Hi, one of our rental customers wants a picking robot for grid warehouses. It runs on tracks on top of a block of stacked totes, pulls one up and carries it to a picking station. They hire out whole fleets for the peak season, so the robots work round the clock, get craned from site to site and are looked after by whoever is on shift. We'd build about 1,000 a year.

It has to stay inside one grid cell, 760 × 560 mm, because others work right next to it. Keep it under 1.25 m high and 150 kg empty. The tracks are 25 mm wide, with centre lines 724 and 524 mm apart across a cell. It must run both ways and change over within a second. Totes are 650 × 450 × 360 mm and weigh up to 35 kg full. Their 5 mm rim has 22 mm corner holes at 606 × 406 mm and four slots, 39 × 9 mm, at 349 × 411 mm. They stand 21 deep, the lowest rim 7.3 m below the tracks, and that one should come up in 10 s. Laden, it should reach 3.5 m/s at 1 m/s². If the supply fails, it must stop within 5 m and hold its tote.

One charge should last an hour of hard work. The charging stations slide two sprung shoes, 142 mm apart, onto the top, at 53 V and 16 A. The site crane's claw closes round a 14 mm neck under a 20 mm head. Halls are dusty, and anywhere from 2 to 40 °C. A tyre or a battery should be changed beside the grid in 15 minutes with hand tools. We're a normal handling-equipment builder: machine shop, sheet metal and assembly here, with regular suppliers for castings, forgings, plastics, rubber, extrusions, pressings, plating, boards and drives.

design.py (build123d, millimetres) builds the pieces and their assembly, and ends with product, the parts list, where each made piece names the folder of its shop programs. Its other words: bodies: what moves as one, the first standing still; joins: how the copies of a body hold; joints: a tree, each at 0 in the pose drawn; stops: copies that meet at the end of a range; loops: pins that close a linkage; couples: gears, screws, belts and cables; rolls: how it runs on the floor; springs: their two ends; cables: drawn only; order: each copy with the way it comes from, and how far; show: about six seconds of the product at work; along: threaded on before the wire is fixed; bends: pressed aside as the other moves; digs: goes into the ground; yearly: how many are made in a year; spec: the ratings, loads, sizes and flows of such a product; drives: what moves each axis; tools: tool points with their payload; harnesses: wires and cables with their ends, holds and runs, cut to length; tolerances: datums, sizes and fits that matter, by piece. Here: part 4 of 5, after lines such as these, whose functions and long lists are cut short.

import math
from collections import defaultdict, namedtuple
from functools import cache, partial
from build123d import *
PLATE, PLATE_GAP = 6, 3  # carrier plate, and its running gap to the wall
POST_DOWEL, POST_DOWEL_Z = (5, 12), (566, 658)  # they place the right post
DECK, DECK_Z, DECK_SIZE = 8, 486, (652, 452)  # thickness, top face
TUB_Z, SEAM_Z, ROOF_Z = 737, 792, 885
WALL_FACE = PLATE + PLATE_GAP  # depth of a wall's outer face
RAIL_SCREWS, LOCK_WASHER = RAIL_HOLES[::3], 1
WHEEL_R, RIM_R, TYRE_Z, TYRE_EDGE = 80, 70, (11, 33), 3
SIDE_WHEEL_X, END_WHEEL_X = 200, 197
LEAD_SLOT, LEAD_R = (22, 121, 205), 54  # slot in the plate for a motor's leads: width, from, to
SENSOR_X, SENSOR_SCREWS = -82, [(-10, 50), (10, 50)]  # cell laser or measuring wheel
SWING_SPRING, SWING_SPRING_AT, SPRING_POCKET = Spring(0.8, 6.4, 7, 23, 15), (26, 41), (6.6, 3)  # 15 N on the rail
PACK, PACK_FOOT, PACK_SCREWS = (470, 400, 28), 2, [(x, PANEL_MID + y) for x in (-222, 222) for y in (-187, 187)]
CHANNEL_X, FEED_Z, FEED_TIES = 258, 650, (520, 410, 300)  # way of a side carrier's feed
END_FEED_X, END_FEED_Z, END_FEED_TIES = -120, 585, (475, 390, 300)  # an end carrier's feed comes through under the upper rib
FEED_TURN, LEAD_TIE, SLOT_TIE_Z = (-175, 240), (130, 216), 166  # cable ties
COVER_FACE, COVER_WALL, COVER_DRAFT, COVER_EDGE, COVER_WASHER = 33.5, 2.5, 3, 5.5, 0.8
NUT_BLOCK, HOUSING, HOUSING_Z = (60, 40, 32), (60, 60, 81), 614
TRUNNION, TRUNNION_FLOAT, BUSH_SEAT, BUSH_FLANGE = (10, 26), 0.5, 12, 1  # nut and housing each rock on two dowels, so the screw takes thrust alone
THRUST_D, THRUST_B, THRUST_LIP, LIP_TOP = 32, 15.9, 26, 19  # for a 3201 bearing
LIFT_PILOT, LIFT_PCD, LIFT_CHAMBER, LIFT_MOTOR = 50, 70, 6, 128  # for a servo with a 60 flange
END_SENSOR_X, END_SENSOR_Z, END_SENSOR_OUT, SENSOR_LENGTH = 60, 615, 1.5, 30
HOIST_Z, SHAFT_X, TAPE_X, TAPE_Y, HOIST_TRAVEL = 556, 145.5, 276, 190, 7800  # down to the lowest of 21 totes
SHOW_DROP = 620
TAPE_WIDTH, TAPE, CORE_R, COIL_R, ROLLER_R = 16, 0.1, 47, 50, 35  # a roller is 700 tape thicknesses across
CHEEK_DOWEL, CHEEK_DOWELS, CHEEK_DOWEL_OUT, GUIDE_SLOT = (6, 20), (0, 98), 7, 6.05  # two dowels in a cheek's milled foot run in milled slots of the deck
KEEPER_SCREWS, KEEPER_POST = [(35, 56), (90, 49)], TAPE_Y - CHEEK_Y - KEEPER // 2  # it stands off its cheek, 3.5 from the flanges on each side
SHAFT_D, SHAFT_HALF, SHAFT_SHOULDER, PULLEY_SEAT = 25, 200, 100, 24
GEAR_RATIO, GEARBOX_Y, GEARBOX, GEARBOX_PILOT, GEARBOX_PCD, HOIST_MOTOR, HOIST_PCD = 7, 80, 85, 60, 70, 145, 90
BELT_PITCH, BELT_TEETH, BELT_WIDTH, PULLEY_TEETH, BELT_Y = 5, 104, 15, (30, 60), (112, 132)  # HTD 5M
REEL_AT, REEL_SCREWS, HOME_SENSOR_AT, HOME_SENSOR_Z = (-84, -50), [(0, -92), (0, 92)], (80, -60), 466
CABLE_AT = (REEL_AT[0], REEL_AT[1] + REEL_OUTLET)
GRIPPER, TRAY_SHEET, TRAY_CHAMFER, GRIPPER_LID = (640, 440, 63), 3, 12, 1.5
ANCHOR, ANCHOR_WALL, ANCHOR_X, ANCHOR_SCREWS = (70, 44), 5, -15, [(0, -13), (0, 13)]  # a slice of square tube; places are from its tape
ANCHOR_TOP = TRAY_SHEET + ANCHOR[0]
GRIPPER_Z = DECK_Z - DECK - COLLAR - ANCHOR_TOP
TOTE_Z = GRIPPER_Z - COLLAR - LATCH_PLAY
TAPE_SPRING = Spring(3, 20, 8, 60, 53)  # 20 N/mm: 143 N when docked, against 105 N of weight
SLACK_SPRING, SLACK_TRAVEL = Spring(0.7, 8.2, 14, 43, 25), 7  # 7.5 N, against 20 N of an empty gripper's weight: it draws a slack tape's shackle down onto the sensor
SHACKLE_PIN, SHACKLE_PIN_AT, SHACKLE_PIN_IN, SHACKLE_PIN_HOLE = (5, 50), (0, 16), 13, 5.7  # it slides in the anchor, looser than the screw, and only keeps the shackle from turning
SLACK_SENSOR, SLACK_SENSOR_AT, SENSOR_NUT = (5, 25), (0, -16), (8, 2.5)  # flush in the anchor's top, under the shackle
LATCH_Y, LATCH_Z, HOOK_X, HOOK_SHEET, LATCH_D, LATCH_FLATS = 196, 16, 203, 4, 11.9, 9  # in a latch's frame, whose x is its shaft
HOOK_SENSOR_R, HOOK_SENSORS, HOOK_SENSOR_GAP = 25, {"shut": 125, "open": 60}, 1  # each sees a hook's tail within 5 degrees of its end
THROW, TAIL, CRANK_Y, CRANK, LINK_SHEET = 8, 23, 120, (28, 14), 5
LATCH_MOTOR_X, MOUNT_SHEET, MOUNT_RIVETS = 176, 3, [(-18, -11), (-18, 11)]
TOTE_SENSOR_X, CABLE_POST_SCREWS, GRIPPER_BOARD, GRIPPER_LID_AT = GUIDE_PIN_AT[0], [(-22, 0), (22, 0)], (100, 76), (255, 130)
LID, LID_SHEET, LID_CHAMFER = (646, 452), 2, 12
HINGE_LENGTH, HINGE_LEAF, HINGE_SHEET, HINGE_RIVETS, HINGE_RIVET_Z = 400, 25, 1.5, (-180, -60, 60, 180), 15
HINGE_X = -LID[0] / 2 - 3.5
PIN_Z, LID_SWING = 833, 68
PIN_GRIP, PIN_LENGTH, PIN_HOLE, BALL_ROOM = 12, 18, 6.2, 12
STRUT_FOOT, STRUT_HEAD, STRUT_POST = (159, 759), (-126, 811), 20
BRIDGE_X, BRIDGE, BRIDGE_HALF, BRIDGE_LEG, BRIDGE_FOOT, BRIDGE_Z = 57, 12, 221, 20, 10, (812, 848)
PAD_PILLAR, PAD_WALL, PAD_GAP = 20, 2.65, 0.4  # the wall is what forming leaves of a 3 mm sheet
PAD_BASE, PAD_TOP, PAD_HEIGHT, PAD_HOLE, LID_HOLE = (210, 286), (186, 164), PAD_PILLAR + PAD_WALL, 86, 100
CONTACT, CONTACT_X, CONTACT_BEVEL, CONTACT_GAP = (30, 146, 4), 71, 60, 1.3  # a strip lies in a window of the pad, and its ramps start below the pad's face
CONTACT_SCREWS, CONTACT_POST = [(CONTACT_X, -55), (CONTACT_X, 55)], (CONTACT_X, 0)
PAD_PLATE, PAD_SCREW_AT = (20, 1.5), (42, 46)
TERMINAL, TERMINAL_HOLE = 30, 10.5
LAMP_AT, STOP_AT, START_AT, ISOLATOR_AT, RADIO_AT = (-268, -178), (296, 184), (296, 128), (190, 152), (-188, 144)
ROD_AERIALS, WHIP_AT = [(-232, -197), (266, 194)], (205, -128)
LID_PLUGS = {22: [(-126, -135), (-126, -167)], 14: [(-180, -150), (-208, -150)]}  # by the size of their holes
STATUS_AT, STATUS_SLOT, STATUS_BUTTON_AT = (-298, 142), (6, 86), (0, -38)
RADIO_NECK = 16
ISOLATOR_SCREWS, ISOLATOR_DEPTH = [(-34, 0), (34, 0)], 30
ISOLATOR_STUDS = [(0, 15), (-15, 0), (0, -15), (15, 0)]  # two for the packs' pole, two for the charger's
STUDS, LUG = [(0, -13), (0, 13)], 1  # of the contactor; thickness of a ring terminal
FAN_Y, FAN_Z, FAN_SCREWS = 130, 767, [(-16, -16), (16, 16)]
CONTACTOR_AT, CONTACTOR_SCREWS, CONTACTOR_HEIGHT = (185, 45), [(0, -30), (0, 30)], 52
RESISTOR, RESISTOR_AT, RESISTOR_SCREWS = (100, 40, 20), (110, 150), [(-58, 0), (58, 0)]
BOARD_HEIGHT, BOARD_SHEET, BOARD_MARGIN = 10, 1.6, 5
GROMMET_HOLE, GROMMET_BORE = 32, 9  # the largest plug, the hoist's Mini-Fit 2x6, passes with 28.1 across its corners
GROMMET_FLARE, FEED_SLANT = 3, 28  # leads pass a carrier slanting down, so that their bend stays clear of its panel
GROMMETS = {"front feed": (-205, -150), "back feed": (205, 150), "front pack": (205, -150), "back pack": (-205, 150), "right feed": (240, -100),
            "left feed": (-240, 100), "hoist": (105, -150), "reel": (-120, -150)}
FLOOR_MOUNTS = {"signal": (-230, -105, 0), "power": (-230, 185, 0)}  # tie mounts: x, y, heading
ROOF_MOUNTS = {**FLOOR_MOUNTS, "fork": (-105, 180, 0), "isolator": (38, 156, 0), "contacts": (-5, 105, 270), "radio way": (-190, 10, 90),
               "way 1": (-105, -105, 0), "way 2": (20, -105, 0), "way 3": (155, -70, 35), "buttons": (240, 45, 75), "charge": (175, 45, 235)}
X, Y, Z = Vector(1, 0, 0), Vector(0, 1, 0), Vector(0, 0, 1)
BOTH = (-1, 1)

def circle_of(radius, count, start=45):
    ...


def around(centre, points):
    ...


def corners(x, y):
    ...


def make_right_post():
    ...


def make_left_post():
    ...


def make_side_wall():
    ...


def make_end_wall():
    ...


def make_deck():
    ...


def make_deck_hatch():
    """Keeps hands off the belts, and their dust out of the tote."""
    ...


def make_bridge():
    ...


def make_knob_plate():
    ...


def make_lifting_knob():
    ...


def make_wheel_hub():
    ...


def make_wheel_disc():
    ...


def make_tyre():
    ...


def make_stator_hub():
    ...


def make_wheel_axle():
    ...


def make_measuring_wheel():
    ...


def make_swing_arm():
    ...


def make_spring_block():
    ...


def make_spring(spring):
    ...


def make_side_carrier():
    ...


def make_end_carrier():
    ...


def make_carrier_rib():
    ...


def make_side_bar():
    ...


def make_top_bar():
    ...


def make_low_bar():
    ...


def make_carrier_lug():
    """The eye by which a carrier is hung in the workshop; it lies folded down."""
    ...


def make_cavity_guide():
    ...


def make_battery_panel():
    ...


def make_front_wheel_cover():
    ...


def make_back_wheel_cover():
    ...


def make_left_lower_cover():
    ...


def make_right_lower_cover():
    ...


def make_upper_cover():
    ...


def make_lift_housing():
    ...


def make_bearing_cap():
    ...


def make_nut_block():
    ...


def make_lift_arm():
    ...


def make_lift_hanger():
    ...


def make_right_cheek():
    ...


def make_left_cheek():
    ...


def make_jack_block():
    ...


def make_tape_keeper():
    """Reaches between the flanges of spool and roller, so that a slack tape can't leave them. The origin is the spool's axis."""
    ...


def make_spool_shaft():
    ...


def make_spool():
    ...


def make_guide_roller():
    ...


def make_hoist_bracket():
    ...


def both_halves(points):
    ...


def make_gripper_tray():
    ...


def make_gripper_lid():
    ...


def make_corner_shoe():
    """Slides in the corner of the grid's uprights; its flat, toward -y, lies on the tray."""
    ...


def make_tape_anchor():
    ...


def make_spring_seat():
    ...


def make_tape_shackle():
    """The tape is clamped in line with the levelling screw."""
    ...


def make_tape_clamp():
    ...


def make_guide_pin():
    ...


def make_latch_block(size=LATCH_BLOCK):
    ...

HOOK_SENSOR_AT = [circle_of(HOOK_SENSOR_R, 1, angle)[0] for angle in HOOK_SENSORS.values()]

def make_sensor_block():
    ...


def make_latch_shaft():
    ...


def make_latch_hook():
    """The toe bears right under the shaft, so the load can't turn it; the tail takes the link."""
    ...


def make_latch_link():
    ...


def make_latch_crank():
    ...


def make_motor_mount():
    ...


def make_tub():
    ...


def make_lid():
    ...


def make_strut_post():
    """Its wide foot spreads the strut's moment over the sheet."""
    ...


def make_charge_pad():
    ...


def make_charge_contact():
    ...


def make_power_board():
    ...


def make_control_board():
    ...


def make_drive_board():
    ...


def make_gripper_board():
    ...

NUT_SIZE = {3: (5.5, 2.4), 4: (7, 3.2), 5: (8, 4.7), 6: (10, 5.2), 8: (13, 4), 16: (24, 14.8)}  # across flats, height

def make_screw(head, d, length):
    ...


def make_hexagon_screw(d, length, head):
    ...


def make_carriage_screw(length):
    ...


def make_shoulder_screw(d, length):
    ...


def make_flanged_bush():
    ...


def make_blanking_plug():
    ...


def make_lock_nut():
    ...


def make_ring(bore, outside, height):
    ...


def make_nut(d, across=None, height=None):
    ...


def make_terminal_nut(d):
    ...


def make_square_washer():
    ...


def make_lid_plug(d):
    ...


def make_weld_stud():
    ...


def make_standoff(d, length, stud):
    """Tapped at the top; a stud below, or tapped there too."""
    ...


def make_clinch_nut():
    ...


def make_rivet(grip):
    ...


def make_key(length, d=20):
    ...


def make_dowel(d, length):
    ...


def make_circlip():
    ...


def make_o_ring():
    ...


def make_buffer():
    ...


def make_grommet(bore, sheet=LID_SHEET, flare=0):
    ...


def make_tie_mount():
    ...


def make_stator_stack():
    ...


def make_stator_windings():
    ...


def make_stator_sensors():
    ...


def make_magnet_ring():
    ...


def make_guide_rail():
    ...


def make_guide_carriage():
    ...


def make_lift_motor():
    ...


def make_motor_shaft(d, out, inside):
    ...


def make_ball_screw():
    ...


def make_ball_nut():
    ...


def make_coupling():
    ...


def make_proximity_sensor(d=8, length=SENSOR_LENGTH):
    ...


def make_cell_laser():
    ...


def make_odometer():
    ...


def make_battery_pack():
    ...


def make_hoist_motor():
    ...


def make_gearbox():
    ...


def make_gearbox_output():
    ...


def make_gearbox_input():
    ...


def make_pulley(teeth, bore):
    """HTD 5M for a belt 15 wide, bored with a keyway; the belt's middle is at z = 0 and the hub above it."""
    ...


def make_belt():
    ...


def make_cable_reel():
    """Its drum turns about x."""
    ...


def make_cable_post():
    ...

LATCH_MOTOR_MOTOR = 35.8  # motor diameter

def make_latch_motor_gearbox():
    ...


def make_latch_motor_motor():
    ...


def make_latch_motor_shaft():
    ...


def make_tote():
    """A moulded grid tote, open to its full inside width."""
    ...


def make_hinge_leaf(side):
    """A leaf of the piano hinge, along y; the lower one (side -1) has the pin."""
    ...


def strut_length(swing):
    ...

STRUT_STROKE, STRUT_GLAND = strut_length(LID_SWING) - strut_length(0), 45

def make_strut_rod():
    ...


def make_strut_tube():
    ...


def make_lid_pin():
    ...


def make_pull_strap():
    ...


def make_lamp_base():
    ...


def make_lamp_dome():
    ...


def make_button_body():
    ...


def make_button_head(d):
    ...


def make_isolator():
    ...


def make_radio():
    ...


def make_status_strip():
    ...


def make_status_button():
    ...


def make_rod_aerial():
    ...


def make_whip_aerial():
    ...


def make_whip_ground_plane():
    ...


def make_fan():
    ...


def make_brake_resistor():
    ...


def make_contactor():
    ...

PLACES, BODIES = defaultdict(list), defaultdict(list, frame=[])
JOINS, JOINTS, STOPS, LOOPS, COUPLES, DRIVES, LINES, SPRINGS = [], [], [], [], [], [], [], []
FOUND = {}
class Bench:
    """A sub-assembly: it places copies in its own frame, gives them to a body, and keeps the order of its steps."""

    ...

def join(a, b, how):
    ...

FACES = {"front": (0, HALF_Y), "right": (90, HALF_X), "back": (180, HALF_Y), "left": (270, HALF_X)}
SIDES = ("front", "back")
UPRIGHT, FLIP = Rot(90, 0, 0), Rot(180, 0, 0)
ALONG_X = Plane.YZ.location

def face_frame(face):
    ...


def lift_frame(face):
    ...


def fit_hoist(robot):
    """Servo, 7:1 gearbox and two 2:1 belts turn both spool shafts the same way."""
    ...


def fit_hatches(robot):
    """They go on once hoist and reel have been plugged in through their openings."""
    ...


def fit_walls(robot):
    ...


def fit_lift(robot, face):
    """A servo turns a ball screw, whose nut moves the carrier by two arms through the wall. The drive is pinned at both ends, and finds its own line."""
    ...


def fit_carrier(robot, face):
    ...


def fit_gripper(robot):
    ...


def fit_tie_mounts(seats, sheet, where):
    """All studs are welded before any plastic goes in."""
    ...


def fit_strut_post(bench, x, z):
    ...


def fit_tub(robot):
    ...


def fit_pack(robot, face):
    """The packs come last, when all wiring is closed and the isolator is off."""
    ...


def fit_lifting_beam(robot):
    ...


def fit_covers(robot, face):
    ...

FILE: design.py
def fit_lid(robot):
    lid = Bench("lid unit", Pos(0, 0, ROOF_Z), "lid")
    shell = lid.put("Lid")
    fit_tie_mounts({name: lid.at(Pos(x, y, -LID_SHEET) * Rot(0, 0, turn) * FLIP) for name, (x, y, turn) in ROOF_MOUNTS.items()}, shell, "roof")
    for d, places in LID_PLUGS.items():
        for cap in lid.row(f"Lid plug {d}", places):
            join(cap, shell, "snap")
    status = lid.at(Pos(*STATUS_AT, 0))
    join(status.step([status.copy("Status strip"), status.copy("Status button", Pos(*STATUS_BUTTON_AT, 0))])[0], shell, "snap")
    for pieces, at, nut in ((["Lamp base", "Lamp dome"], LAMP_AT, "Panel nut"), (["Stop button", "Stop button head"], STOP_AT, "Panel nut"),
                            (["Start button", "Start button head"], START_AT, "Panel nut"), (["Radio"], RADIO_AT, "Panel nut"),
                            *[(["Rod aerial"], at, "Thin nut M8") for at in ROD_AERIALS], (["Whip aerial", "Whip ground plane"], WHIP_AT, "Thin nut M8")):
        lid.step([lid.copy(piece, Pos(*at, 0)) for piece in pieces], Z, 45)
        lid.row(nut, [at], -LID_SHEET, back=True, travel=45)
    lid.put("Isolator", Pos(*ISOLATOR_AT, 0), travel=45)
    lid.row("Button screw M5x14", around(ISOLATOR_AT, ISOLATOR_SCREWS), -LID_SHEET, back=True)
    lid.row("Nut M5", around(ISOLATOR_AT, ISOLATOR_SCREWS), 6, travel=8)
    pillars = both_halves(CONTACT_SCREWS) + corners(*PAD_SCREW_AT)
    lid.row("Insulating pillar", pillars)
    lid.row("Button screw M4x10", pillars, -LID_SHEET, back=True)
    lid.put("Charge pad")
    lid.row("Square washer", corners(*PAD_SCREW_AT), PAD_HEIGHT)
    lid.row("Button screw M4x12", corners(*PAD_SCREW_AT), PAD_HEIGHT + PAD_PLATE[1])
    flush = PAD_PILLAR + CONTACT[2] - 0.22
    for turn, name in ((180, "minus"), (0, "plus")):
        strip = Bench(f"{name} contact", lid.frame * Rot(0, 0, turn), "lid")
        join(strip.put("Charge contact", Pos(0, 0, PAD_PILLAR)), strip.put("Terminal post", Pos(*CONTACT_POST, PAD_PILLAR - TERMINAL), -Z), "solder")
        strip.row("Sunk screw M4x10", [CONTACT_POST], flush)
        lid.take(strip)
        lid.at(Rot(0, 0, turn)).row("Sunk screw M4x10", CONTACT_SCREWS, flush)
    # these six nuts go on over their ring terminals while the lid is held above the tub
    lid.row("Terminal nut M4", both_halves([CONTACT_POST]), PAD_PILLAR - TERMINAL - LUG, back=True)
    lid.row("Terminal nut M6", around(ISOLATOR_AT, ISOLATOR_STUDS), -ISOLATOR_DEPTH - LUG, back=True)
    fit_strut_post(lid, STRUT_HEAD[0], STRUT_HEAD[1] - ROOF_Z)
    hinge = lid.at(Pos(HINGE_X, 0, SEAM_Z - ROOF_Z))
    hinge.step([hinge.copy("Hinge upper leaf"), hinge.copy("Hinge lower leaf", body="frame")], -X)
    FOUND["lid fitted"] = hinge.at(ALONG_X).row("Rivet 4x3.5", [(y, HINGE_RIVET_Z) for y in HINGE_RIVETS], 2, back=True)[0]
    robot.take(lid, Z, 220)
    robot.at(hinge.frame * ALONG_X).row("Rivet 4x3.5", [(y, -HINGE_RIVET_Z) for y in HINGE_RIVETS], 2, back=True)
    for face in SIDES:
        skirt = robot.at(Rot(0, 0, FACES[face][0]) * Pos(0, -LID[1] / 2, PIN_Z) * UPRIGHT)
        for side, letter in zip(BOTH, "AB"):
            pin = skirt.at(Pos(side * BRIDGE_X, 0, 0) * Rot(0, 0, side * 10), f"{face} pin {letter}")
            pin.step([pin.copy("Lid pin"), pin.copy("Pull strap")])
            pin.joint(pin.body, "slide", "frame", range=[0, PIN_LENGTH + 1], comes_out=True)

    back = robot.at(Pos(0, LID[1] / 2, 0) * Rot(0, 0, 180) * UPRIGHT)
    ends = (((-STRUT_FOOT[0], STRUT_FOOT[1]), "frame"), ((-STRUT_HEAD[0], STRUT_HEAD[1]), "lid"))
    line = Plane(origin=(STRUT_FOOT[0], LID[1] / 2 + STRUT_POST + 6, STRUT_FOOT[1]), z_dir=(STRUT_HEAD[0] - STRUT_FOOT[0], 0, STRUT_HEAD[1] - STRUT_FOOT[1]),
                 x_dir=(STRUT_HEAD[1] - STRUT_FOOT[1], 0, STRUT_FOOT[0] - STRUT_HEAD[0]))
    strut = robot.at(line.location)
    rod, tube = back.step([strut.copy("Strut rod", body="strut swing"), strut.copy("Strut tube", body="strut stroke")])
    for at, body in ends:
        back.row("Strut pin", [at], STRUT_POST, travel=35, body=body)
    hinge.joint("lid", "hinge", "frame", axis=-Y, range=[0, LID_SWING], holds_by=[rod, tube], after={f"{face} pin {letter}": PIN_LENGTH + 1 for face in SIDES for letter in "AB"})
    strut.joint("strut swing", "hinge", "frame", axis=Y)
    strut.joint("strut stroke", "slide", "strut swing", (0, 0, 150), range=[0, STRUT_STROKE])
    LOOPS.append({"between": ["strut stroke", "lid"], "at": strut.point(0, 0, strut_length(0)), "axis": [0, 1, 0]})
    STOPS.extend([{"joint": "lid", "at": 0, "between": [shell, "Tub-1"]}, {"joint": "lid", "at": LID_SWING, "between": [rod, tube]}])


def fit_tote(robot):
    tote = robot.at(Pos(0, 0, TOTE_Z), "tote")
    tote.put("Tote", way=-Z, travel=400)  # the hooks are swung inward while a tote is taken
    # the tote is a loose load that hangs on all four hooks; the slide lets the gripper leave it in its stack
    tote.joint("tote", "slide", "gripper", axis=-Z, range=[0, SHOW_DROP], comes_out=True, after={"left latch": 180, "right latch": 180}, holds_by=["Latch hook-1", "Tote-1"])


ROBOT = Bench("robot")
ROBOT.put("Deck", Pos(0, 0, DECK_Z))
fit_hoist(ROBOT)
fit_walls(ROBOT)
for each in FACES:
    fit_lift(ROBOT, each)
for each in (*SIDES, "right", "left"):
    fit_carrier(ROBOT, each)
for fit in (fit_tub, fit_hatches, fit_gripper, fit_lifting_beam, fit_lid):
    fit(ROBOT)
for each in SIDES:
    fit_pack(ROBOT, each)
for each in FACES:
    fit_covers(ROBOT, each)
fit_tote(ROBOT)


# ---------------------------------------------------------------- wiring
HARNESSES = []
POWER, CONTROL, GRIP = "Power board-1", "Control board-1", "Gripper board-1"
UP, DOWN, EAST, WEST, NORTH, SOUTH = [0, 0, 1], [0, 0, -1], [1, 0, 0], [-1, 0, 0], [0, 1, 0], [0, -1, 0]
FLOOR_Z, CEILING_Z = TUB_Z + LID_SHEET, ROOF_Z - LID_SHEET
COLOURS = ["red", "black", "white", "yellow", "green", "blue", "grey", "violet", "orange", "brown"]
LIFT_CABLE, FEED_CABLE, HOIST_CABLE = 7.5, 8, 9  # across their jackets
LARGE_CUPS = 6  # mm2: the main loop has XT60H plugs, whose solder cups take AWG10
LINK_PINS = ["+24V", "STO1", "CANH", "PRECHARGE", "VBAT", "VCHARGE", "LATE_STO1", "+24V_GRIP_IN", "GND", "STO2", "CANL", "CHARGE_ON", "VBUS", None, "LATE_STO2", "GND"]
SLACK_TAPES = [(238, -85, 0, 1), (276, 95, 0, -1), (218, 18, -1, 0), (92, 18, -1, 0)]  # way of the slack sensors' leads on the tray: x, y and heading
LID_PINS = ["+24V", "GND", "CANH", "CANL", "BUTTON1", "STOP1", "BUTTON2", "STOP2", "+24V", "BUTTON1", "+24V", "BUTTON2", "+24V", "START", "+24V", "GREEN", "AMBER"]


def harness(name, after, ends, holds, runs, wires=(), cables=()):
    HARNESSES.append({"name": name, "after": after, "ends": ends, "holds": holds, "runs": runs, "wires": list(wires), "cables": list(cables)})


def plug(board, number, **more):
    return {"board": board, "ref": f"J{number}", **more}


def terminal(copy, by, at, out, row=None, **more):
    return {"on": copy, "by": by, "at": at, "out": out, **({"row": row} if row else {}), **more}


def tie(copy, at, along):
    return {"tie": copy, "at": at, "along": along}


def taped(copy, z, *places):
    """Holds t1, t2 and so on, on a level sheet; a place is x, y and the way along."""
    return {f"t{k}": {"by": "tape", "on": copy, "at": [x, y, z], "along": along} for k, (x, y, along) in enumerate(places, 1)}


def mount(name, where, d):
    """A tie on one of the mounts in the tub or under the lid, round a bundle d across."""
    x, y, turn = (FLOOR_MOUNTS if where == "floor" else ROOF_MOUNTS)[name]
    return tie(FOUND[name, where], [x, y, FLOOR_Z + 5.2 + d / 2 if where == "floor" else CEILING_Z - 5.2 - d / 2], [round(v, 6) for v in (*circle_of(1, 1, turn)[0], 0)])


def grommet(name):
    return {"by": FOUND[name, "grommet"], "at": [*GROMMETS[name], TUB_Z + LID_SHEET / 2], "along": DOWN}


def braided(*via):
    return {"via": list(via), "cover": "braid"}


def cable(kind, d, a, b, nets, amps=0.05, first=1, colours=COLOURS):
    """A jacketed cable, from pin 1 onward at a to pin first onward at b."""
    return {"kind": kind, "d": d, "from": a, "to": b, "cores": [[net, str(k + 1), str(k + first), colour, amps] for k, (net, colour) in enumerate(zip(nets, colours))]}


def can_pair(high, low):
    return {"kind": "2x0.25 twisted pair, flex robot cable", "d": 3, "from": "a", "to": "b",
            "cores": [["CANH", str(high), str(high), "yellow", 0.02], ["CANL", str(low), str(low), "green", 0.02]]}


def drive_pins(net, hoist=False):
    """A drive's plug: bus, two torque-off channels, CAN and the stand-by rail. The hoist's channels fall late; the prompt one orders its quick stop."""
    pairs, stop, quick = (3, "LATE_STO", "STO1") if hoist else (2, "STO", None)
    return [net] * pairs + [f"{stop}1", "CANH", "STANDBY"] + ["GND"] * pairs + [f"{stop}2", "CANL", quick]


def drive_cable(pins, d, mm2, amps):
    """One hybrid cable takes a drive's power, stand-by rail, torque-off channels and bus, pin to pin between the plugs a and b."""
    signals = {"STO1": "orange", "STO2": "violet", "LATE_STO1": "white", "LATE_STO2": "grey", "CANH": "yellow", "CANL": "green"}
    kinds = {pins[0]: ("red", amps), "GND": ("black", amps), "STANDBY": ("brown 0.25 mm2", 0.3), **{net: (f"{colour} 0.25 mm2", 0.02) for net, colour in signals.items()}}
    cores, heavy = [[net, str(k), str(k), *kinds[net]] for k, net in enumerate(pins, 1) if net], 2 * pins.count("GND")
    return {"kind": f"{heavy}x{mm2} + {len(cores) - heavy}x0.25 hybrid flex robot cable with a twisted pair", "d": d, "from": "a", "to": "b", "cores": cores}


def gripper_supply(to):
    cores = (("+24V_GRIP", "red", 2.5), ("GND", "black", 2.5), ("CAN2H", "yellow", 0.02), ("CAN2L", "green", 0.02))
    return {"kind": "2x2x0.34 twisted pairs, flex robot cable", "d": 4.4, "from": "a", "to": to, "cores": [[net, str(k), str(k), *core] for k, (net, *core) in enumerate(cores, 1)]}


def sensor_cables(to, first=1, **sensors):
    """The cables that three-wire sensors come with, side by side in one plug."""
    return [cable("3x0.14 PUR cable", 2.9, name, to, nets, 0.02, first + 3 * index, ("brown", "blue", "black")) for index, (name, nets) in enumerate(sensors.items())]


def servo_inputs(*names):
    return sensor_cables("motor", **{name: [f"{name.upper()}_{net}" for net in ("24V", "0V", "OUT")] for name in names})


def wire_face(index, face):
    frame, lift = Bench(face, face_frame(face)), Bench(face, lift_frame(face))
    at, way, title, long = frame.point, frame.way, face.title(), face in SIDES
    plate, board, motor, wired = FOUND[face, "plate"], FOUND[face, "board"], FOUND[face, "lift motor"][0], FOUND["body wired"]
    for side, letter, socket in zip(BOTH, "AB", (2, 4)):
        x, stator = side * (SIDE_WHEEL_X if long else END_WHEEL_X), FOUND[f"{face} wheel {letter}"]
        harness(f"{title} wheel {letter}", FOUND[face, "wired"],
                {"phases": terminal(stator, "lead", at(x, WHEEL_R + LEAD_R, -3), way(Y)),
                 "sensors": terminal(stator, "lead", at(x - side * 7, WHEEL_R + LEAD_R, -3), way(Y)), "motor": plug(board, socket), "feedback": plug(board, socket + 1)},
                {"slot": tie(plate, at(x - side * (LEAD_SLOT[0] / 2 - 3), SLOT_TIE_Z, -3), way(Y)), "tie": tie(plate, at(side * LEAD_TIE[0], LEAD_TIE[1], 3.2), way(-X * side))},
                [["phases", 34, "slot"], ["sensors", 32.3, "slot"], ["slot", 93, "tie"], ["tie", 112, "motor"], ["tie", 95, "feedback"]],
                cables=[cable("3x0.75 PTFE cable", 4.4, "phases", "motor", [f"{phase}_{letter}" for phase in "UVW"], 5, colours=COLOURS[3:]),
                        cable("8x0.08 screened cable", 3.6, "sensors", "feedback", ["+3V3", "GND"] + [f"{net}_{letter}" for net in ("H1", "H2", "H3", "QA", "QB", "NTC")])])
    harness(f"{title} sensor", FOUND[face, "wired"], {"a": terminal(FOUND[face, "sensor"], "lead", at(SENSOR_X + 15, 36, 14), way(X)), "b": plug(board, 6)}, {},
            [["a", 65, "b"]], cables=[cable("4x0.08 flex robot cable", 2.6, "a", "b", ["+12V", "GND", "SENSE1", "SENSE2"])])

    def sill(name, x):
        return {"by": FOUND[face, name, "sill"], "at": at(x, FEED_Z if long else END_FEED_Z, -PLATE / 2), "along": way(Z.rotate(Axis.X, FEED_SLANT))}

    height = FEED_CABLE / 2 + 0.3
    if long:
        ties = [*[tie(plate, at(-CHANNEL_X, z, height), way(-Y)) for z in FEED_TIES], tie(plate, at(*FEED_TURN, height), way(X))]
        run = ["a", 220, "grommet", 170, "sill", 140, "tie 1", 111, "tie 2", 111, "tie 3", 132, "tie 4", 200, "b"]
    else:
        ties = [tie(plate, at(END_FEED_X, z, height), way(-Y)) for z in END_FEED_TIES]
        run = ["a", 235, "grommet", 213, "sill", 120, "tie 1", 86, "tie 2", 91, "tie 3", 175, "b"]
    harness(f"{title} feed", wired, {"a": plug(POWER, 7 + index, keyed="labelled"), "b": plug(board, 1)},
            {"grommet": grommet(f"{face} feed"), "sill": sill("feed", -CHANNEL_X if long else END_FEED_X), **{f"tie {k}": hold for k, hold in enumerate(ties, 1)}}, [run],
            cables=[drive_cable(drive_pins(f"+48V_{face.upper()}_FEED>+48V"), FEED_CABLE, 1, 6)])
    harness(f"{title} lift", wired,
            {"a": plug(POWER, 12 + index), "b": terminal(motor, "Micro-Fit 2x5", lift.point(0, 37, HOUSING_Z + HOUSING[2] + LIFT_MOTOR - 9), lift.way(Y), lift.way(X))}, {},
            [["a", (85, 185, 95, 185)[index], "b"]], cables=[drive_cable(drive_pins(f"+48V_{face.upper()}_LIFT"), LIFT_CABLE, 0.75, 4.7)])
    harness(f"{title} end sensors", plate,
            {"motor": terminal(motor, "JST PH 6", lift.point(0, 33, HOUSING_Z + HOUSING[2] + 26), lift.way(Y), lift.way(X)),
             **{name: terminal(sensor, "lead", at(side * END_SENSOR_X, END_SENSOR_Z, END_SENSOR_OUT - WALL_FACE - SENSOR_LENGTH), way(-Z))
                for name, side, sensor in zip(("low", "high"), BOTH, FOUND[face, "end sensors"])}}, {},
            [[name, 168, "motor"] for name in ("low", "high")], cables=servo_inputs("low", "high"))
    if long:
        pack, last, number = FOUND[face, "pack"], FOUND[face, "pack fitted"], index // 2
        harness(f"{title} pack", wired,
                {"a": plug(POWER, 1 + number, keyed="female plug, labelled"), "b": terminal(pack, "XT60", at(CHANNEL_X + 6, 520, PACK[2] / 2), UP, way(X), after=last),
                 "bus": plug(POWER, 17 + number), "management": terminal(pack, "JST PH 4", at(CHANNEL_X - 12, 520, PACK[2] / 2), UP, way(X), after=last)},
                {"grommet": grommet(f"{face} pack"), "sill": sill("pack", CHANNEL_X)},
                [braided("a", 355 if index else 265, "grommet", 175, "sill", 123, "b"), braided("bus", 355 if index else 252, "grommet"), ["sill", 135, "management"]],
                [["GND", "a.1", "b.1", "AWG12 silicone black", 14], ["PACK", "a.2", "b.2", "AWG12 silicone red", 14]],
                [cable("2x2x0.14 twisted pairs, flex robot cable", 3, "bus", "management", ["ENABLE", "GND", "CANH", "CANL"])])


def wire_tub():
    wired = FOUND["body wired"]
    harness("Hoist", wired, {"a": plug(POWER, 11, keyed="labelled"), "b": terminal("Hoist motor-1", "Mini-Fit 2x6", [0, GEARBOX_Y - GEARBOX - HOIST_MOTOR + 50, HOIST_Z + 52], UP, EAST)},
            {"grommet": grommet("hoist")}, [["a", 165, "grommet", 180, "b"]], cables=[drive_cable(drive_pins("+48V_HOIST", hoist=True), HOIST_CABLE, 1.25, 7.7)])
    harness("Board link", wired, {"a": plug(POWER, 6), "b": plug(CONTROL, 1)}, {}, [{"via": ["a", 95, "b"], "cover": "ties"}],
            [[net, f"a.{k}", f"b.{k}", f"AWG22 flex {'red' if '+' in net else 'black' if net == 'GND' else COLOURS[2 + k % 8]}", 3.1 if net[0] in "+G" else 0.1]
             for k, net in enumerate(LINK_PINS, 1) if net and "CAN" not in net], [can_pair(3, 11)])
    harness("Brake resistor", wired,
            {"a": plug(POWER, 16, keyed="male plug, labelled"),
             "b": terminal("Brake resistor-1", "lead", [RESISTOR_AT[0] + 35, RESISTOR_AT[1] - RESISTOR[1] / 2, FLOOR_Z + 14], SOUTH, EAST, pitch=5)}, {}, [["a", 140, "b"]],
            [["DUMP", "a.1", "b.1", "AWG14 silicone white", 10], ["+48V", "a.2", "b.2", "AWG14 silicone red", 10]])
    harness("Deck", wired,
            {"a": plug(CONTROL, 4), "reel": terminal("Cable reel-1", "JST XH 4", [REEL_AT[0] - 34, REEL_AT[1], DECK_Z + 116], UP, EAST),
             "home": terminal(FOUND["home sensor"], "lead", [*HOME_SENSOR_AT, HOME_SENSOR_Z + SENSOR_LENGTH], UP)},
            {"grommet": grommet("reel"), **taped("Tub-1", TUB_Z - 2, (-50, -85, EAST), (40, HOME_SENSOR_AT[1], EAST))},
            [["a", 140, "grommet"], ["grommet", 178, "reel"], ["grommet", 115, "t1", 96, "t2", 264, "home"]],
            cables=[gripper_supply("reel"), *sensor_cables("a", 5, home=["+24V", "GND", "HOME"])])
    x, y = CONTACTOR_AT
    harness("Contactor", wired,
            {"a": plug(POWER, 4, keyed="male plug, labelled", mm2=LARGE_CUPS),
             **{name: terminal("Contactor-1", "ring M6", [*at, FLOOR_Z + CONTACTOR_HEIGHT], WEST, UP) for name, at in zip(("out", "in"), around(CONTACTOR_AT, STUDS))}},
            {}, [["a", 160, "out"], ["a", 165, "in"]], [["+48V", "a.1", "out.1", "AWG10 silicone orange", 28], ["BAT", "a.2", "in.1", "AWG10 silicone red", 28]])
    harness("Fans and coil", wired,
            {"a": plug(CONTROL, 3), "coil": terminal("Contactor-1", "lead", [x + 23, y, FLOOR_Z + 12], EAST),
             **{name: terminal(f"Fan-{k}", "lead", [LID[0] / 2 - 7, side * (FAN_Y - 20), FAN_Z - 12], [0, -side, 0]) for k, (name, side) in enumerate(zip(SIDES, BOTH), 1)}},
            taped("Tub-1", FLOOR_Z + 2.1, (-110, 115, EAST), (30, 115, EAST), (170, 105, EAST), (238, -5, SOUTH), (260, 85, EAST)),
            [["a", 95, "t1", 141, "t2", 142, "t3", 95, "t5", 75, "back"], ["t3", 102, "coil"], ["t3", 148, "t4", 145, "front"]],
            cables=[cable("2x0.14 cable", 2.8, name, "a", nets, 0.1, 2 * k + 1)
                    for k, (name, nets) in enumerate((("front", ["+24V", "FANS"]), ("back", ["+24V", "FANS"]), ("coil", ["COIL", "COIL_LOW"])))])


def wire_lid():
    def hinge_loop(name):
        return braided("floor", 245, [HINGE_X + 16, FLOOR_MOUNTS[name][1], (FLOOR_Z + CEILING_Z) / 2], name)

    def contact(number, out):
        return terminal(f"Terminal post-{number}", "ring M4", [BOTH[number - 1] * CONTACT_POST[0], 0, ROOF_Z + PAD_PILLAR - TERMINAL], out, DOWN)

    studs = [terminal("Isolator-1", "ring M6", [*at, ROOF_Z - ISOLATOR_DEPTH], out, DOWN) for at, out in zip(around(ISOLATOR_AT, ISOLATOR_STUDS), (WEST, WEST, WEST, SOUTH))]
    harness("Charge link", FOUND["lid fitted"], {"a": studs[3], "plus": contact(2, EAST)}, {"tie": mount("charge", "roof", 4.6)}, [["a", 110, "tie", 115, "plus"]],
            [["CHARGER", "plus.1", "a.1", "AWG12 silicone red", 16]])
    harness("Lid power", FOUND["lid wired"],
            {"loop": plug(POWER, 3, keyed="male plug, labelled", mm2=LARGE_CUPS), "charge": plug(POWER, 5, keyed="female plug, labelled"), "enable": plug(POWER, 19),
             "auxiliary": terminal("Isolator-1", "lead", [ISOLATOR_AT[0] - 25, ISOLATOR_AT[1], ROOF_Z - 16], WEST),
             **dict(zip(("in", "out", "pole 2"), studs)), "minus": contact(1, NORTH)},
            {"floor": mount("power", "floor", 13.5), **{name: mount(name, "roof", d) for name, d in (("power", 13.5), ("fork", 13.5), ("isolator", 11.5), ("contacts", 4.6))}},
            [braided("loop", 305, "floor"), braided("charge", 260, "floor"), ["enable", 240, "floor"], hinge_loop("power"), braided("power", 126, "fork"),
             ["fork", 147, "isolator", 150, "in"], ["isolator", 135, "out"], ["isolator", 150, "pole 2"], ["isolator", 135, "auxiliary"], ["fork", 142, "contacts", 122, "minus"]],
            [["FUSED", "loop.1", "in.1", "AWG10 silicone orange", 28], ["BAT", "loop.2", "out.1", "AWG10 silicone red", 28],
             ["GND", "charge.1", "minus.1", "AWG12 silicone black", 16], ["CHARGE", "charge.2", "pole 2.1", "AWG12 silicone red", 16]],
            [cable("2x0.14 flex robot cable", 2.8, "enable", "auxiliary", ["ENABLE", "GND"], 0.02, colours=("white", "black"))])
    harness("Lid signals", FOUND["lid wired"],
            {"a": plug(CONTROL, 2), "radio": terminal("Radio-1", "JST PHD 2x4", [RADIO_AT[0], RADIO_AT[1] - 6, ROOF_Z - RADIO_NECK], DOWN, EAST),
             "lamp": terminal("Lamp base-1", "lead", [*LAMP_AT, ROOF_Z - 14], DOWN),
             "stop": terminal("Stop button-1", "JST XH 4", [*STOP_AT, ROOF_Z - 40], DOWN, NORTH), "start": terminal("Start button-1", "JST XH 2", [*START_AT, ROOF_Z - 40], DOWN, NORTH)},
            {"floor": mount("signal", "floor", 8), "signal": mount("signal", "roof", 8), "radio way": mount("radio way", "roof", 6),
             **{name: mount(name, "roof", 5) for name in ("way 1", "way 2", "way 3", "buttons")}},
            [braided("a", 100, "floor"), hinge_loop("signal"), ["signal", 125, "lamp"], ["signal", 142, "radio way", 150, "radio"],
             ["signal", 126, "way 1", 126, "way 2", 143, "way 3", 147, "buttons"], ["buttons", 180, "stop"], ["buttons", 135, "start"]],
            cables=[cable(f"{cores} flex robot cable", d, name, "a", LID_PINS[first - 1:last], 0.2, first)
                    for name, cores, d, first, last in (("radio", "4x2x0.14 twisted pairs,", 4.6, 1, 8), ("stop", "4x0.14", 3.2, 9, 12), ("start", "2x0.14", 2.8, 13, 14), ("lamp", "3x0.14", 2.9, 15, 17))])
    harness("Status strip", FOUND["lid fitted"],
            {"a": terminal("Radio-1", "lead", [RADIO_AT[0] - 6, RADIO_AT[1] + 6, ROOF_Z - RADIO_NECK], DOWN), "b": terminal("Status strip-1", "JST PH 4", [STATUS_AT[0], RADIO_AT[1] + 6, ROOF_Z - 12], DOWN, NORTH)},
            {}, [["a", 135, "b"]], cables=[cable("4x0.08 cable", 2.6, "a", "b", ["+5V", "GND", "LAMPS", "PAIR"])])
    for name, aerial, at, (dx, dy), places, lengths in (
            ("Front aerial", "Rod aerial-1", ROD_AERIALS[0], (-6, 0), [(-225, 65, SOUTH), (-250, -15, SOUTH), (-250, -85, SOUTH)], (115, 87, 71, 145)),
            ("Back aerial", "Rod aerial-2", ROD_AERIALS[1], (0, 6), [(-90, 212, EAST), (40, 212, EAST), (170, 212, EAST)], (148, 131, 131, 135)),
            ("Whip aerial", "Whip aerial-1", WHIP_AT, (6, 0), [(-135, 60, SOUTH), (-115, -20, SOUTH), (-25, -80, EAST), (100, -80, EAST)], (125, 85, 122, 126, 148))):
        holds = taped("Lid-1", CEILING_Z - 1.5, *places)
        harness(name, FOUND["lid fitted"], {"a": terminal("Radio-1", "lead", [RADIO_AT[0] + dx, RADIO_AT[1] + dy, ROOF_Z - RADIO_NECK], DOWN), "b": terminal(aerial, "SMA", [*at, ROOF_Z - 10], DOWN)},
                holds, [["a", *[word for leg in zip(lengths, [*holds, "b"]) for word in leg]]], cables=[{"kind": "coax RG316", "d": 2.5, "from": "a", "to": "b"}])

def wire_gripper():
    wired, floor = FOUND["gripper wired"], GRIPPER_Z + TRAY_SHEET
    harness("Gripper supply", wired, {"a": terminal("Cable post-1", "JST XH 4", [CABLE_AT[0], CABLE_AT[1] - 8, floor + 36], SOUTH, EAST), "b": plug(GRIP, 1)}, {},
            [["a", 68, "b"]], cables=[gripper_supply("b")])
    for k, (side, name) in enumerate(zip(BOTH, ("left", "right")), 1):
        mouth = [side * CRANK_Y, side * (115 - LATCH_MOTOR_X), GRIPPER_Z + LATCH_Z + TAIL - LATCH_MOTOR_MOTOR * 0.2]
        places, run = ([(-95, -45, EAST)], [130, "t1", 106]) if side < 0 else ([(120, 48, NORTH), (40, 76, WEST)], [114, "t1", 96, "t2", 108])
        harness(f"{name.title()} latch", wired, {"a": terminal(FOUND[name, "latch motor"], "JST PH 6", mouth, [0, side, 0], EAST), "b": plug(GRIP, 2 * k)},
                taped("Gripper tray-1", floor + 2.6, *places), [["a", *run, "b"]],
                cables=[{"kind": "6x0.22 cable", "d": 4.6, "from": "a", "to": "b",
                         "cores": [[net, str(pin), str(pin), colour, 1.25 if pin < 3 else 0.02]
                                   for pin, (net, colour) in enumerate(zip((f"MA{k}", f"MB{k}", "+3V3", "GND", f"QA{k}", f"QB{k}"), COLOURS), 1)]}])
        places, run = ([(x, -62, EAST) for x in (-235, -130, -30)], [120, "t1", 106, "t2", 101, "t3", 90]) if side < 0 else ([(x, -15, WEST) for x in (235, 95)], [95, "t1", 141, "t2", 100])
        harness(f"{name.title()} tote sensor", wired,
                {"a": terminal(FOUND[name, "tote sensor"], "lead", [side * TOTE_SENSOR_X, 0, GRIPPER_Z + 26], UP), "b": plug(GRIP, 2 * k + 1)},
                taped("Gripper tray-1", floor + 2, *places), [["a", *run, "b"]], cables=[cable("3x0.22 cable", 3.5, "a", "b", ["+24V_SENSE", "GND", f"TOTE{k}"])])
        sensors, axis = FOUND[name, "hook sensors"]
        harness(f"{name.title()} hook sensors", wired,
                {"b": plug(GRIP, 5 + k), **{state: terminal(sensor, "lead", axis.point(*at, HOOK_SENSOR_GAP - HOOK_X + SENSOR_LENGTH), axis.way())
                                            for state, sensor, at in zip(HOOK_SENSORS, sensors, HOOK_SENSOR_AT)}},
                taped("Gripper tray-1", floor + 2.4, *[(side * x, side * 90, [-side, 0, 0]) for x in (160, 70)]),
                [["shut", 105, "t1"], ["open", 120, "t1"], ["t1", 91, "t2", 125 if side < 0 else 100, "b"]],
                cables=sensor_cables("b", **{state: ["+24V_SENSE", "GND", f"IS_{state.upper()}{k}"] for state in HOOK_SENSORS}))
        anchors = {where: FOUND[f"{name} {where}", "slack sensor"] for where in SIDES}
        outer, inner = SIDES[::side]  # the outer sensor's lead runs through its anchor
        harness(f"{name.title()} slack sensors", wired,
                {"b": plug(GRIP, 7 + k, keyed="labelled"), **{where: terminal(sensor, "lead", anchor.point(*SLACK_SENSOR_AT, ANCHOR_TOP - SLACK_SENSOR[1]), DOWN)
                                                              for where, (sensor, _, anchor) in anchors.items()}},
                {"anchor": {"by": "tape", "on": anchors[outer][1], "at": [side * 246, -side * 184, floor + ANCHOR_WALL + 1.8], "along": [0, side, 0]},
                 **taped("Gripper tray-1", floor + 2.4, *[(side * x, side * y, [side * a, side * b, 0]) for x, y, a, b in SLACK_TAPES])},
                [[outer, 65, "anchor", 105, "t1", 120, "t3"], [inner, 105, "t2", 110, "t3"], ["t3", 130, "t4", 70, "b"]],
                cables=sensor_cables("b", **{where: ["+24V_SENSE", "GND", f"TAUT_{where.upper()}{k}"] for where in SIDES}))


for number, each in enumerate(FACES):
    wire_face(number, each)
wire_tub()
wire_lid()
wire_gripper()

# ---------------------------------------------------------------- list of pieces
ALU_SHEET, ALU_PLATE, ALU_PROFILE, ALU_CAST = "aluminium 5052-H32", "aluminium 6061-T6", "aluminium 6063-T6", "aluminium A380"
STAINLESS, BARE, ANODISED, WHITE = "stainless steel 304", "aluminium", "anodised aluminium", "#e6e7ea plastic"
PITCH, FINE_PITCH = {3: 0.5, 4: 0.7, 5: 0.8, 6: 1, 8: 1.25, 16: 2}, {5: 0.5, 8: 1}
HUB_MOTOR = "frameless outer-rotor motor 132 x 16, bore 76, 48 V, 5 N m, 13 N m peak, 480 rpm, Hall sensors, encoder reader and thermistor"
GUIDE = "profile rail miniature 12, 470 long, with two long carriages, 3.72 kN"
LIFT_SERVO = "servo motor 60 flange, 48 V 400 W, 1.27 N m, 3000 rpm, with CAN drive, separate logic supply, 2 N m brake and absolute encoder"
HOIST_SERVO = ("servo motor 80 flange, 48 V 1000 W, 3.18 N m, 3000 rpm, with CAN drive, separate logic supply, quick-stop input, multi-turn encoder and a 3.2 N m "
               "holding brake that closes in 0.1 s")
BALL_SCREW = "ball screw and nut 16 x 5, thread 100 long, 13.5 kN"
BATTERY = ("lithium-ion battery pack 48 V 25 Ah, 13S8P in a metal case with keyholes and grips, 25 A fuse, thermistors and XT60 socket; its protection board is made for "
           "parallel use: output off until enabled, current-limited joining, current and temperatures on CAN")
THRUST_BEARING = "double-row angular contact bearing 3201-2RS, 12 x 32 x 15.9"
PLANETARY = "planetary gearbox 80, 7:1, 65 N m, long shaft 20 x 70, clamp hub for a shaft of 19"
LATCH_MOTOR = "planetary gear motor 36 mm, 24 V, 110 rpm, 1.5 N m, encoder"
ODOMETER = "incremental encoder 30 mm, 12 V, 1024 steps, shaft 6 on two ball bearings"
PIANO_HINGE = "piano hinge 50 x 1.5, 400 long"
GAS_STRUT = "friction gas spring with eyes 8/18, stroke 200, length 485, 120 N"
DETENT_PIN = "ball detent pin 6 x 15 with a pull strap"
WHIP = "whip aerial with ground plane, 220 long, M8 stud with SMA socket"
LAMP = "LED dome signal lamp 54 mm, green and amber, 24 V 2 W"
STOP_BUTTON = "emergency stop button 22 mm, two normally closed contacts, 24 V 3 A"
START_BUTTON = "push button 22 mm, one normally open contact, 24 V 3 A"
STATUS = "snap-in strip of six status lamps with a pairing button, the radio's remote display, 5 V"


def threads(male, d, points, z0, z1, pitch=None):
    return [{"male": male, "d": d, "pitch": pitch or PITCH[d], "from": [x, y, z0], "to": [x, y, z1]} for x, y in points]


BARREL, NECK, AERIAL_NECK = threads(True, 8, [(0, 0)], 0, 26, 1), threads(True, 22, [(0, 0)], 0, -10, 1.5), threads(True, 8, [(0, 0)], 0, -10, 1)


def pulley_thread(bore):
    return [{"male": False, "d": 5, "pitch": PITCH[5], "from": [0, bore / 2 + 6.5, 14], "to": [0, bore / 2, 14]}]


def made(folder, material, finish, **more):
    return {"folder": folder, "material": material, "finish": finish, **more}


def bought(name, material, finish, grams, **more):
    return {"bought": name, "material": material, "finish": finish, "grams": grams, **more}


def standoff(material, d, length, stud):
    return bought(f"hexagon standoff M{d} x {length}, male-female", material, "nickel", round(0.025 * d * d * length, 1),
                  threads=threads(True, d, [(0, 0)], 0, -stud) + threads(False, d, [(0, 0)], length, max(length - 9, 1)))


def terminal_nut(d, grams):
    return bought(f"hexagon nut M{d} with captive conical spring washer", "steel", "zinc steel", grams, threads=threads(False, d, [(0, 0)], LOCK_WASHER, LOCK_WASHER + NUT_SIZE[d][1]))


def copies(piece, shape):
    return [place * shape for place in PLACES[piece]]


if __name__ == "__main__":
    assembly = Compound(children=[
        *copies("Right post", make_right_post()),  # Right post
        *copies("Left post", make_left_post()),  # Left post
        *copies("Side wall", make_side_wall()),  # Side wall
        *copies("End wall", make_end_wall()),  # End wall
        *copies("Deck", make_deck()),  # Deck
        *copies("Deck hatch", make_deck_hatch()),  # Deck hatch
        *copies("Bridge", make_bridge()),  # Bridge
        *copies("Knob plate", make_knob_plate()),  # Knob plate
        *copies("Lifting knob", make_lifting_knob()),  # Lifting knob
        *copies("Wheel hub", make_wheel_hub()),  # Wheel hub
        *copies("Wheel disc", make_wheel_disc()),  # Wheel disc
        *copies("Tyre", make_tyre()),  # Tyre
        *copies("Stator hub", make_stator_hub()),  # Stator hub
        *copies("Wheel axle", make_wheel_axle()),  # Wheel axle
        *copies("Measuring wheel", make_measuring_wheel()),  # Measuring wheel
        *copies("Swing arm", make_swing_arm()),  # Swing arm
        *copies("Spring block", make_spring_block()),  # Spring block
        *copies("Swing spring", make_spring(SWING_SPRING)),  # Swing spring
        *copies("Side carrier", make_side_carrier()),  # Side carrier
        *copies("End carrier", make_end_carrier()),  # End carrier
        *copies("Carrier rib", make_carrier_rib()),  # Carrier rib
        *copies("Side bar", make_side_bar()),  # Side bar
        *copies("Top bar", make_top_bar()),  # Top bar
        *copies("Low bar", make_low_bar()),  # Low bar
        *copies("Carrier lug", make_carrier_lug()),  # Carrier lug
        *copies("Cavity guide", make_cavity_guide()),  # Cavity guide
        *copies("Battery panel", make_battery_panel()),  # Battery panel
        *copies("Front wheel cover", make_front_wheel_cover()),  # Front wheel cover
        *copies("Back wheel cover", make_back_wheel_cover()),  # Back wheel cover
        *copies("Left lower cover", make_left_lower_cover()),  # Left lower cover
        *copies("Right lower cover", make_right_lower_cover()),  # Right lower cover
        *copies("Upper cover", make_upper_cover()),  # Upper cover
        *copies("Lift housing", make_lift_housing()),  # Lift housing
        *copies("Bearing cap", make_bearing_cap()),  # Bearing cap
        *copies("Lift arm", make_lift_arm()),  # Lift arm
        *copies("Lift hanger", make_lift_hanger()),  # Lift hanger
        *copies("Nut block", make_nut_block()),  # Nut block
        *copies("Right cheek", make_right_cheek()),  # Right cheek
        *copies("Left cheek", make_left_cheek()),  # Left cheek
        *copies("Jack block", make_jack_block()),  # Jack block
        *copies("Tape keeper", make_tape_keeper()),  # Tape keeper
        *copies("Spool shaft", make_spool_shaft()),  # Spool shaft
        *copies("Spool", make_spool()),  # Spool
        *copies("Guide roller", make_guide_roller()),  # Guide roller
        *copies("Hoist bracket", make_hoist_bracket()),  # Hoist bracket
        *copies("Gripper tray", make_gripper_tray()),  # Gripper tray
        *copies("Gripper lid", make_gripper_lid()),  # Gripper lid
        *copies("Corner shoe", make_corner_shoe()),  # Corner shoe
        *copies("Tape anchor", make_tape_anchor()),  # Tape anchor
        *copies("Tape spring", make_spring(TAPE_SPRING)),  # Tape spring
        *copies("Slack spring", make_spring(SLACK_SPRING)),  # Slack spring
        *copies("Spring seat", make_spring_seat()),  # Spring seat
        *copies("Tape shackle", make_tape_shackle()),  # Tape shackle
        *copies("Tape clamp", make_tape_clamp()),  # Tape clamp
        *copies("Guide pin", make_guide_pin()),  # Guide pin
        *copies("Latch block", make_latch_block()),  # Latch block
        *copies("Sensor block", make_sensor_block()),  # Sensor block
        *copies("Latch shaft", make_latch_shaft()),  # Latch shaft
        *copies("Latch hook", make_latch_hook()),  # Latch hook
        *copies("Latch link", make_latch_link()),  # Latch link
        *copies("Latch crank", make_latch_crank()),  # Latch crank
        *copies("Motor mount", make_motor_mount()),  # Motor mount
        *copies("Tub", make_tub()),  # Tub
        *copies("Lid", make_lid()),  # Lid
        *copies("Strut post", make_strut_post()),  # Strut post
        *copies("Charge pad", make_charge_pad()),  # Charge pad
        *copies("Charge contact", make_charge_contact()),  # Charge contact
        *copies("Power board", make_power_board()),  # Power board
        *copies("Control board", make_control_board()),  # Control board
        *copies("Drive board", make_drive_board()),  # Drive board
        *copies("Gripper board", make_gripper_board()),  # Gripper board
        *copies("Stator stack", make_stator_stack()),  # Stator stack
        *copies("Stator windings", make_stator_windings()),  # Stator windings
        *copies("Stator sensors", make_stator_sensors()),  # Stator sensors
        *copies("Magnet ring", make_magnet_ring()),  # Magnet ring
        *copies("Encoder ring", make_ring(58, 72, 1.5)),  # Encoder ring
        *copies("Bearing outer ring", make_ring(27.1, 42, 12)),  # Bearing outer ring
        *copies("Bearing inner ring", make_ring(20, 27, 12)),  # Bearing inner ring
        *copies("Circlip", make_circlip()),  # Circlip
        *copies("Blanking plug", make_blanking_plug()),  # Blanking plug
        *copies("Guide rail", make_guide_rail()),  # Guide rail
        *copies("Guide carriage", make_guide_carriage()),  # Guide carriage
        *copies("Carriage screw M3x10", make_carriage_screw(10)),  # Carriage screw M3x10
        *copies("Carriage screw M3x20", make_carriage_screw(20)),  # Carriage screw M3x20
        *copies("Lift motor", make_lift_motor()),  # Lift motor
        *copies("Lift motor shaft", make_motor_shaft(14, 30, LIFT_MOTOR * 0.6)),  # Lift motor shaft
        *copies("Ball screw", make_ball_screw()),  # Ball screw
        *copies("Ball nut", make_ball_nut()),  # Ball nut
        *copies("Thrust outer ring", make_ring(19.1, THRUST_D, THRUST_B)),  # Thrust outer ring
        *copies("Thrust inner ring", make_ring(12, 19, THRUST_B)),  # Thrust inner ring
        *copies("Lock nut", make_lock_nut()),  # Lock nut
        *copies("Coupling", make_coupling()),  # Coupling
        *copies("Buffer", make_buffer()),  # Buffer
        *copies("Proximity sensor", make_proximity_sensor()),  # Proximity sensor
        *copies("Home sensor", make_proximity_sensor()),  # Home sensor
        *copies("Tote sensor", make_proximity_sensor()),  # Tote sensor
        *copies("Slack sensor", make_proximity_sensor(*SLACK_SENSOR)),  # Slack sensor
        *copies("Sensor nut M5", make_nut(SLACK_SENSOR[0], *SENSOR_NUT)),  # Sensor nut M5
        *copies("Cell laser", make_cell_laser()),  # Cell laser
        *copies("Odometer", make_odometer()),  # Odometer
        *copies("Odometer shaft", make_motor_shaft(6, 18, 12)),  # Odometer shaft
        *copies("Measuring tyre", make_o_ring()),  # Measuring tyre
        *copies("Battery pack", make_battery_pack()),  # Battery pack
        *copies("Hoist motor", make_hoist_motor()),  # Hoist motor
        *copies("Hoist motor shaft", make_motor_shaft(19, 35, HOIST_MOTOR * 0.6)),  # Hoist motor shaft
        *copies("Gearbox", make_gearbox()),  # Gearbox
        *copies("Gearbox output", make_gearbox_output()),  # Gearbox output
        *copies("Gearbox input", make_gearbox_input()),  # Gearbox input
        *copies("Motor pulley", make_pulley(PULLEY_TEETH[0], 20)),  # Motor pulley
        *copies("Shaft pulley", make_pulley(PULLEY_TEETH[1], PULLEY_SEAT)),  # Shaft pulley
        *copies("Hoist belt", make_belt()),  # Hoist belt
        *copies("Key 6x22", make_key(22)),  # Key 6x22
        *copies("Key 8x28", make_key(28, PULLEY_SEAT)),  # Key 8x28
        *copies("Key 6x50", make_key(50)),  # Key 6x50
        *copies("Tape coil", make_ring(2 * CORE_R, 2 * COIL_R, TAPE_WIDTH)),  # Tape coil
        *copies("Roller bush", make_flanged_bush()),  # Roller bush
        *copies("Dowel 10x26", make_dowel(*TRUNNION)),  # Dowel 10x26
        *copies("Dowel 5x12", make_dowel(*POST_DOWEL)),  # Dowel 5x12
        *copies("Dowel 5x50", make_dowel(*SHACKLE_PIN)),  # Dowel 5x50
        *copies("Dowel 6x20", make_dowel(*CHEEK_DOWEL)),  # Dowel 6x20
        *copies("Roller pin", make_shoulder_screw(10, 40)),  # Roller pin
        *copies("Link pin", make_shoulder_screw(5, 6)),  # Link pin
        *copies("Shoulder screw 6x12", make_shoulder_screw(6, 12)),  # Shoulder screw 6x12
        *copies("Strut pin", make_shoulder_screw(8, 12)),  # Strut pin
        *copies("Shaft washer", make_ring(8.4, 24, 2)),  # Shaft washer
        *copies("Cover washer", make_ring(4.2, 8, COVER_WASHER)),  # Cover washer
        *copies("Hook washer", make_ring(4.3, 16, 1.2)),  # Hook washer
        *copies("Square washer", make_square_washer()),  # Square washer
        *copies("Cable reel", make_cable_reel()),  # Cable reel
        *copies("Cable post", make_cable_post()),  # Cable post
        *copies("Latch motor", make_latch_motor_motor()),  # Latch motor
        *copies("Latch gearbox", make_latch_motor_gearbox()),  # Latch gearbox
        *copies("Latch motor shaft", make_latch_motor_shaft()),  # Latch motor shaft
        *copies("Hinge lower leaf", make_hinge_leaf(-1)),  # Hinge lower leaf
        *copies("Hinge upper leaf", make_hinge_leaf(1)),  # Hinge upper leaf
        *copies("Strut rod", make_strut_rod()),  # Strut rod
        *copies("Strut tube", make_strut_tube()),  # Strut tube
        *copies("Strut washer", make_ring(6.4, 35, 2)),  # Strut washer
        *copies("Washer M6", make_ring(6.4, 12, 1.6)),  # Washer M6
        *copies("Lid pin", make_lid_pin()),  # Lid pin
        *copies("Pull strap", make_pull_strap()),  # Pull strap
        *copies("Tote", make_tote()),  # Tote
        *copies("Clinch nut", make_clinch_nut()),  # Clinch nut
        *copies("Lamp base", make_lamp_base()),  # Lamp base
        *copies("Lamp dome", make_lamp_dome()),  # Lamp dome
        *copies("Stop button", make_button_body()),  # Stop button
        *copies("Stop button head", make_button_head(32)),  # Stop button head
        *copies("Start button", make_button_body()),  # Start button
        *copies("Start button head", make_button_head(24)),  # Start button head
        *copies("Isolator", make_isolator()),  # Isolator
        *copies("Radio", make_radio()),  # Radio
        *copies("Status strip", make_status_strip()),  # Status strip
        *copies("Status button", make_status_button()),  # Status button
        *copies("Lid plug 22", make_lid_plug(22)),  # Lid plug 22
        *copies("Lid plug 14", make_lid_plug(14)),  # Lid plug 14
        *copies("Rod aerial", make_rod_aerial()),  # Rod aerial
        *copies("Whip aerial", make_whip_aerial()),  # Whip aerial
        *copies("Whip ground plane", make_whip_ground_plane()),  # Whip ground plane
        *copies("Panel nut", make_nut(22, 27, 5)),  # Panel nut
        *copies("Fan", make_fan()),  # Fan
        *copies("Contactor", make_contactor()),  # Contactor
        *copies("Brake resistor", make_brake_resistor()),  # Brake resistor
        *copies("Grommet", make_grommet(GROMMET_BORE)),  # Grommet
        *copies("Carrier grommet", make_grommet(GROMMET_BORE, PLATE, GROMMET_FLARE)),  # Carrier grommet
        *copies("Small grommet", make_grommet(5)),  # Small grommet
        *copies("Tie mount", make_tie_mount()),  # Tie mount
        *copies("Weld stud", make_weld_stud()),  # Weld stud
        *copies("Standoff M3x6", make_standoff(3, 6, 6)),  # Standoff M3x6
        *copies("Standoff M4x31", make_standoff(4, 31, 6)),  # Standoff M4x31
        *copies("Standoff M4x40", make_standoff(4, 40, 6)),  # Standoff M4x40
        *copies("Keeper standoff", make_standoff(5, KEEPER_POST, 8)),  # Keeper standoff
        *copies("Terminal post", make_standoff(4, TERMINAL, 8)),  # Terminal post
        *copies("Insulating pillar", make_standoff(4, 20, 0)),  # Insulating pillar
        *copies("Pillar M4x60", make_standoff(4, 60, 0)),  # Pillar M4x60
        *copies("Clinch standoff", make_ring(3, 4.2, BOARD_HEIGHT)),  # Clinch standoff
        *copies("Rivet 4x3.5", make_rivet(3.5)),  # Rivet 4x3.5
        *copies("Rivet 4x6", make_rivet(6)),  # Rivet 4x6
        *copies("Thin nut M8", make_nut(8)),  # Thin nut M8
        *copies("Nut M3", make_nut(3)),  # Nut M3
        *copies("Nut M4", make_nut(4)),  # Nut M4
        *copies("Nut M5", make_nut(5)),  # Nut M5
        *copies("Nut M6", make_nut(6)),  # Nut M6
        *copies("Nut M16", make_nut(16)),  # Nut M16
        *copies("Terminal nut M4", make_terminal_nut(4)),  # Terminal nut M4
        *copies("Terminal nut M6", make_terminal_nut(6)),  # Terminal nut M6
        *copies("Button screw M3x6", make_screw("button", 3, 6)),  # Button screw M3x6
        *copies("Button screw M3x8", make_screw("button", 3, 8)),  # Button screw M3x8
        *copies("Button screw M3x12", make_screw("button", 3, 12)),  # Button screw M3x12
        *copies("Button screw M3x16", make_screw("button", 3, 16)),  # Button screw M3x16
        *copies("Button screw M3x20", make_screw("button", 3, 20)),  # Button screw M3x20
        *copies("Button screw M4x8", make_screw("button", 4, 8)),  # Button screw M4x8
        *copies("Button screw M4x10", make_screw("button", 4, 10)),  # Button screw M4x10
        *copies("Button screw M4x12", make_screw("button", 4, 12)),  # Button screw M4x12
        *copies("Button screw M5x8", make_screw("button", 5, 8)),  # Button screw M5x8
        *copies("Button screw M5x14", make_screw("button", 5, 14)),  # Button screw M5x14
        *copies("Button screw M5x16", make_screw("button", 5, 16)),  # Button screw M5x16
        *copies("Button screw M6x10", make_screw("button", 6, 10)),  # Button screw M6x10
        *copies("Button screw M6x12", make_screw("button", 6, 12)),  # Button screw M6x12
        *copies("Button screw M6x16", make_screw("button", 6, 16)),  # Button screw M6x16
        *copies("Button screw M6x20", make_screw("button", 6, 20)),  # Button screw M6x20
        *copies("Button screw M8x16", make_screw("button", 8, 16)),  # Button screw M8x16
        *copies("Cap screw M3x10", make_screw("cap", 3, 10)),  # Cap screw M3x10
        *copies("Cap screw M4x6", make_screw("cap", 4, 6)),  # Cap screw M4x6
        *copies("Cap screw M4x10", make_screw("cap", 4, 10)),  # Cap screw M4x10
        *copies("Cap screw M4x12", make_screw("cap", 4, 12)),  # Cap screw M4x12
        *copies("Cap screw M4x16", make_screw("cap", 4, 16)),  # Cap screw M4x16
        *copies("Cap screw M5x12", make_screw("cap", 5, 12)),  # Cap screw M5x12
        *copies("Cap screw M5x16", make_screw("cap", 5, 16)),  # Cap screw M5x16
        *copies("Cap screw M5x20", make_screw("cap", 5, 20)),  # Cap screw M5x20
        *copies("Cap screw M6x10", make_screw("cap", 6, 10)),  # Cap screw M6x10
        *copies("Cap screw M6x18", make_screw("cap", 6, 18)),  # Cap screw M6x18
        *copies("Cap screw M6x20", make_screw("cap", 6, 20)),  # Cap screw M6x20
        *copies("Cap screw M6x25", make_screw("cap", 6, 25)),  # Cap screw M6x25
        *copies("Hexagon screw M6x45", make_hexagon_screw(6, 45, 4)),  # Hexagon screw M6x45
        *copies("Levelling screw", make_screw("cap", 6, 80)),  # Levelling screw
        *copies("Set screw M4x6", make_screw("set", 4, 6)),  # Set screw M4x6
        *copies("Set screw M4x10", make_screw("set", 4, 10)),  # Set screw M4x10
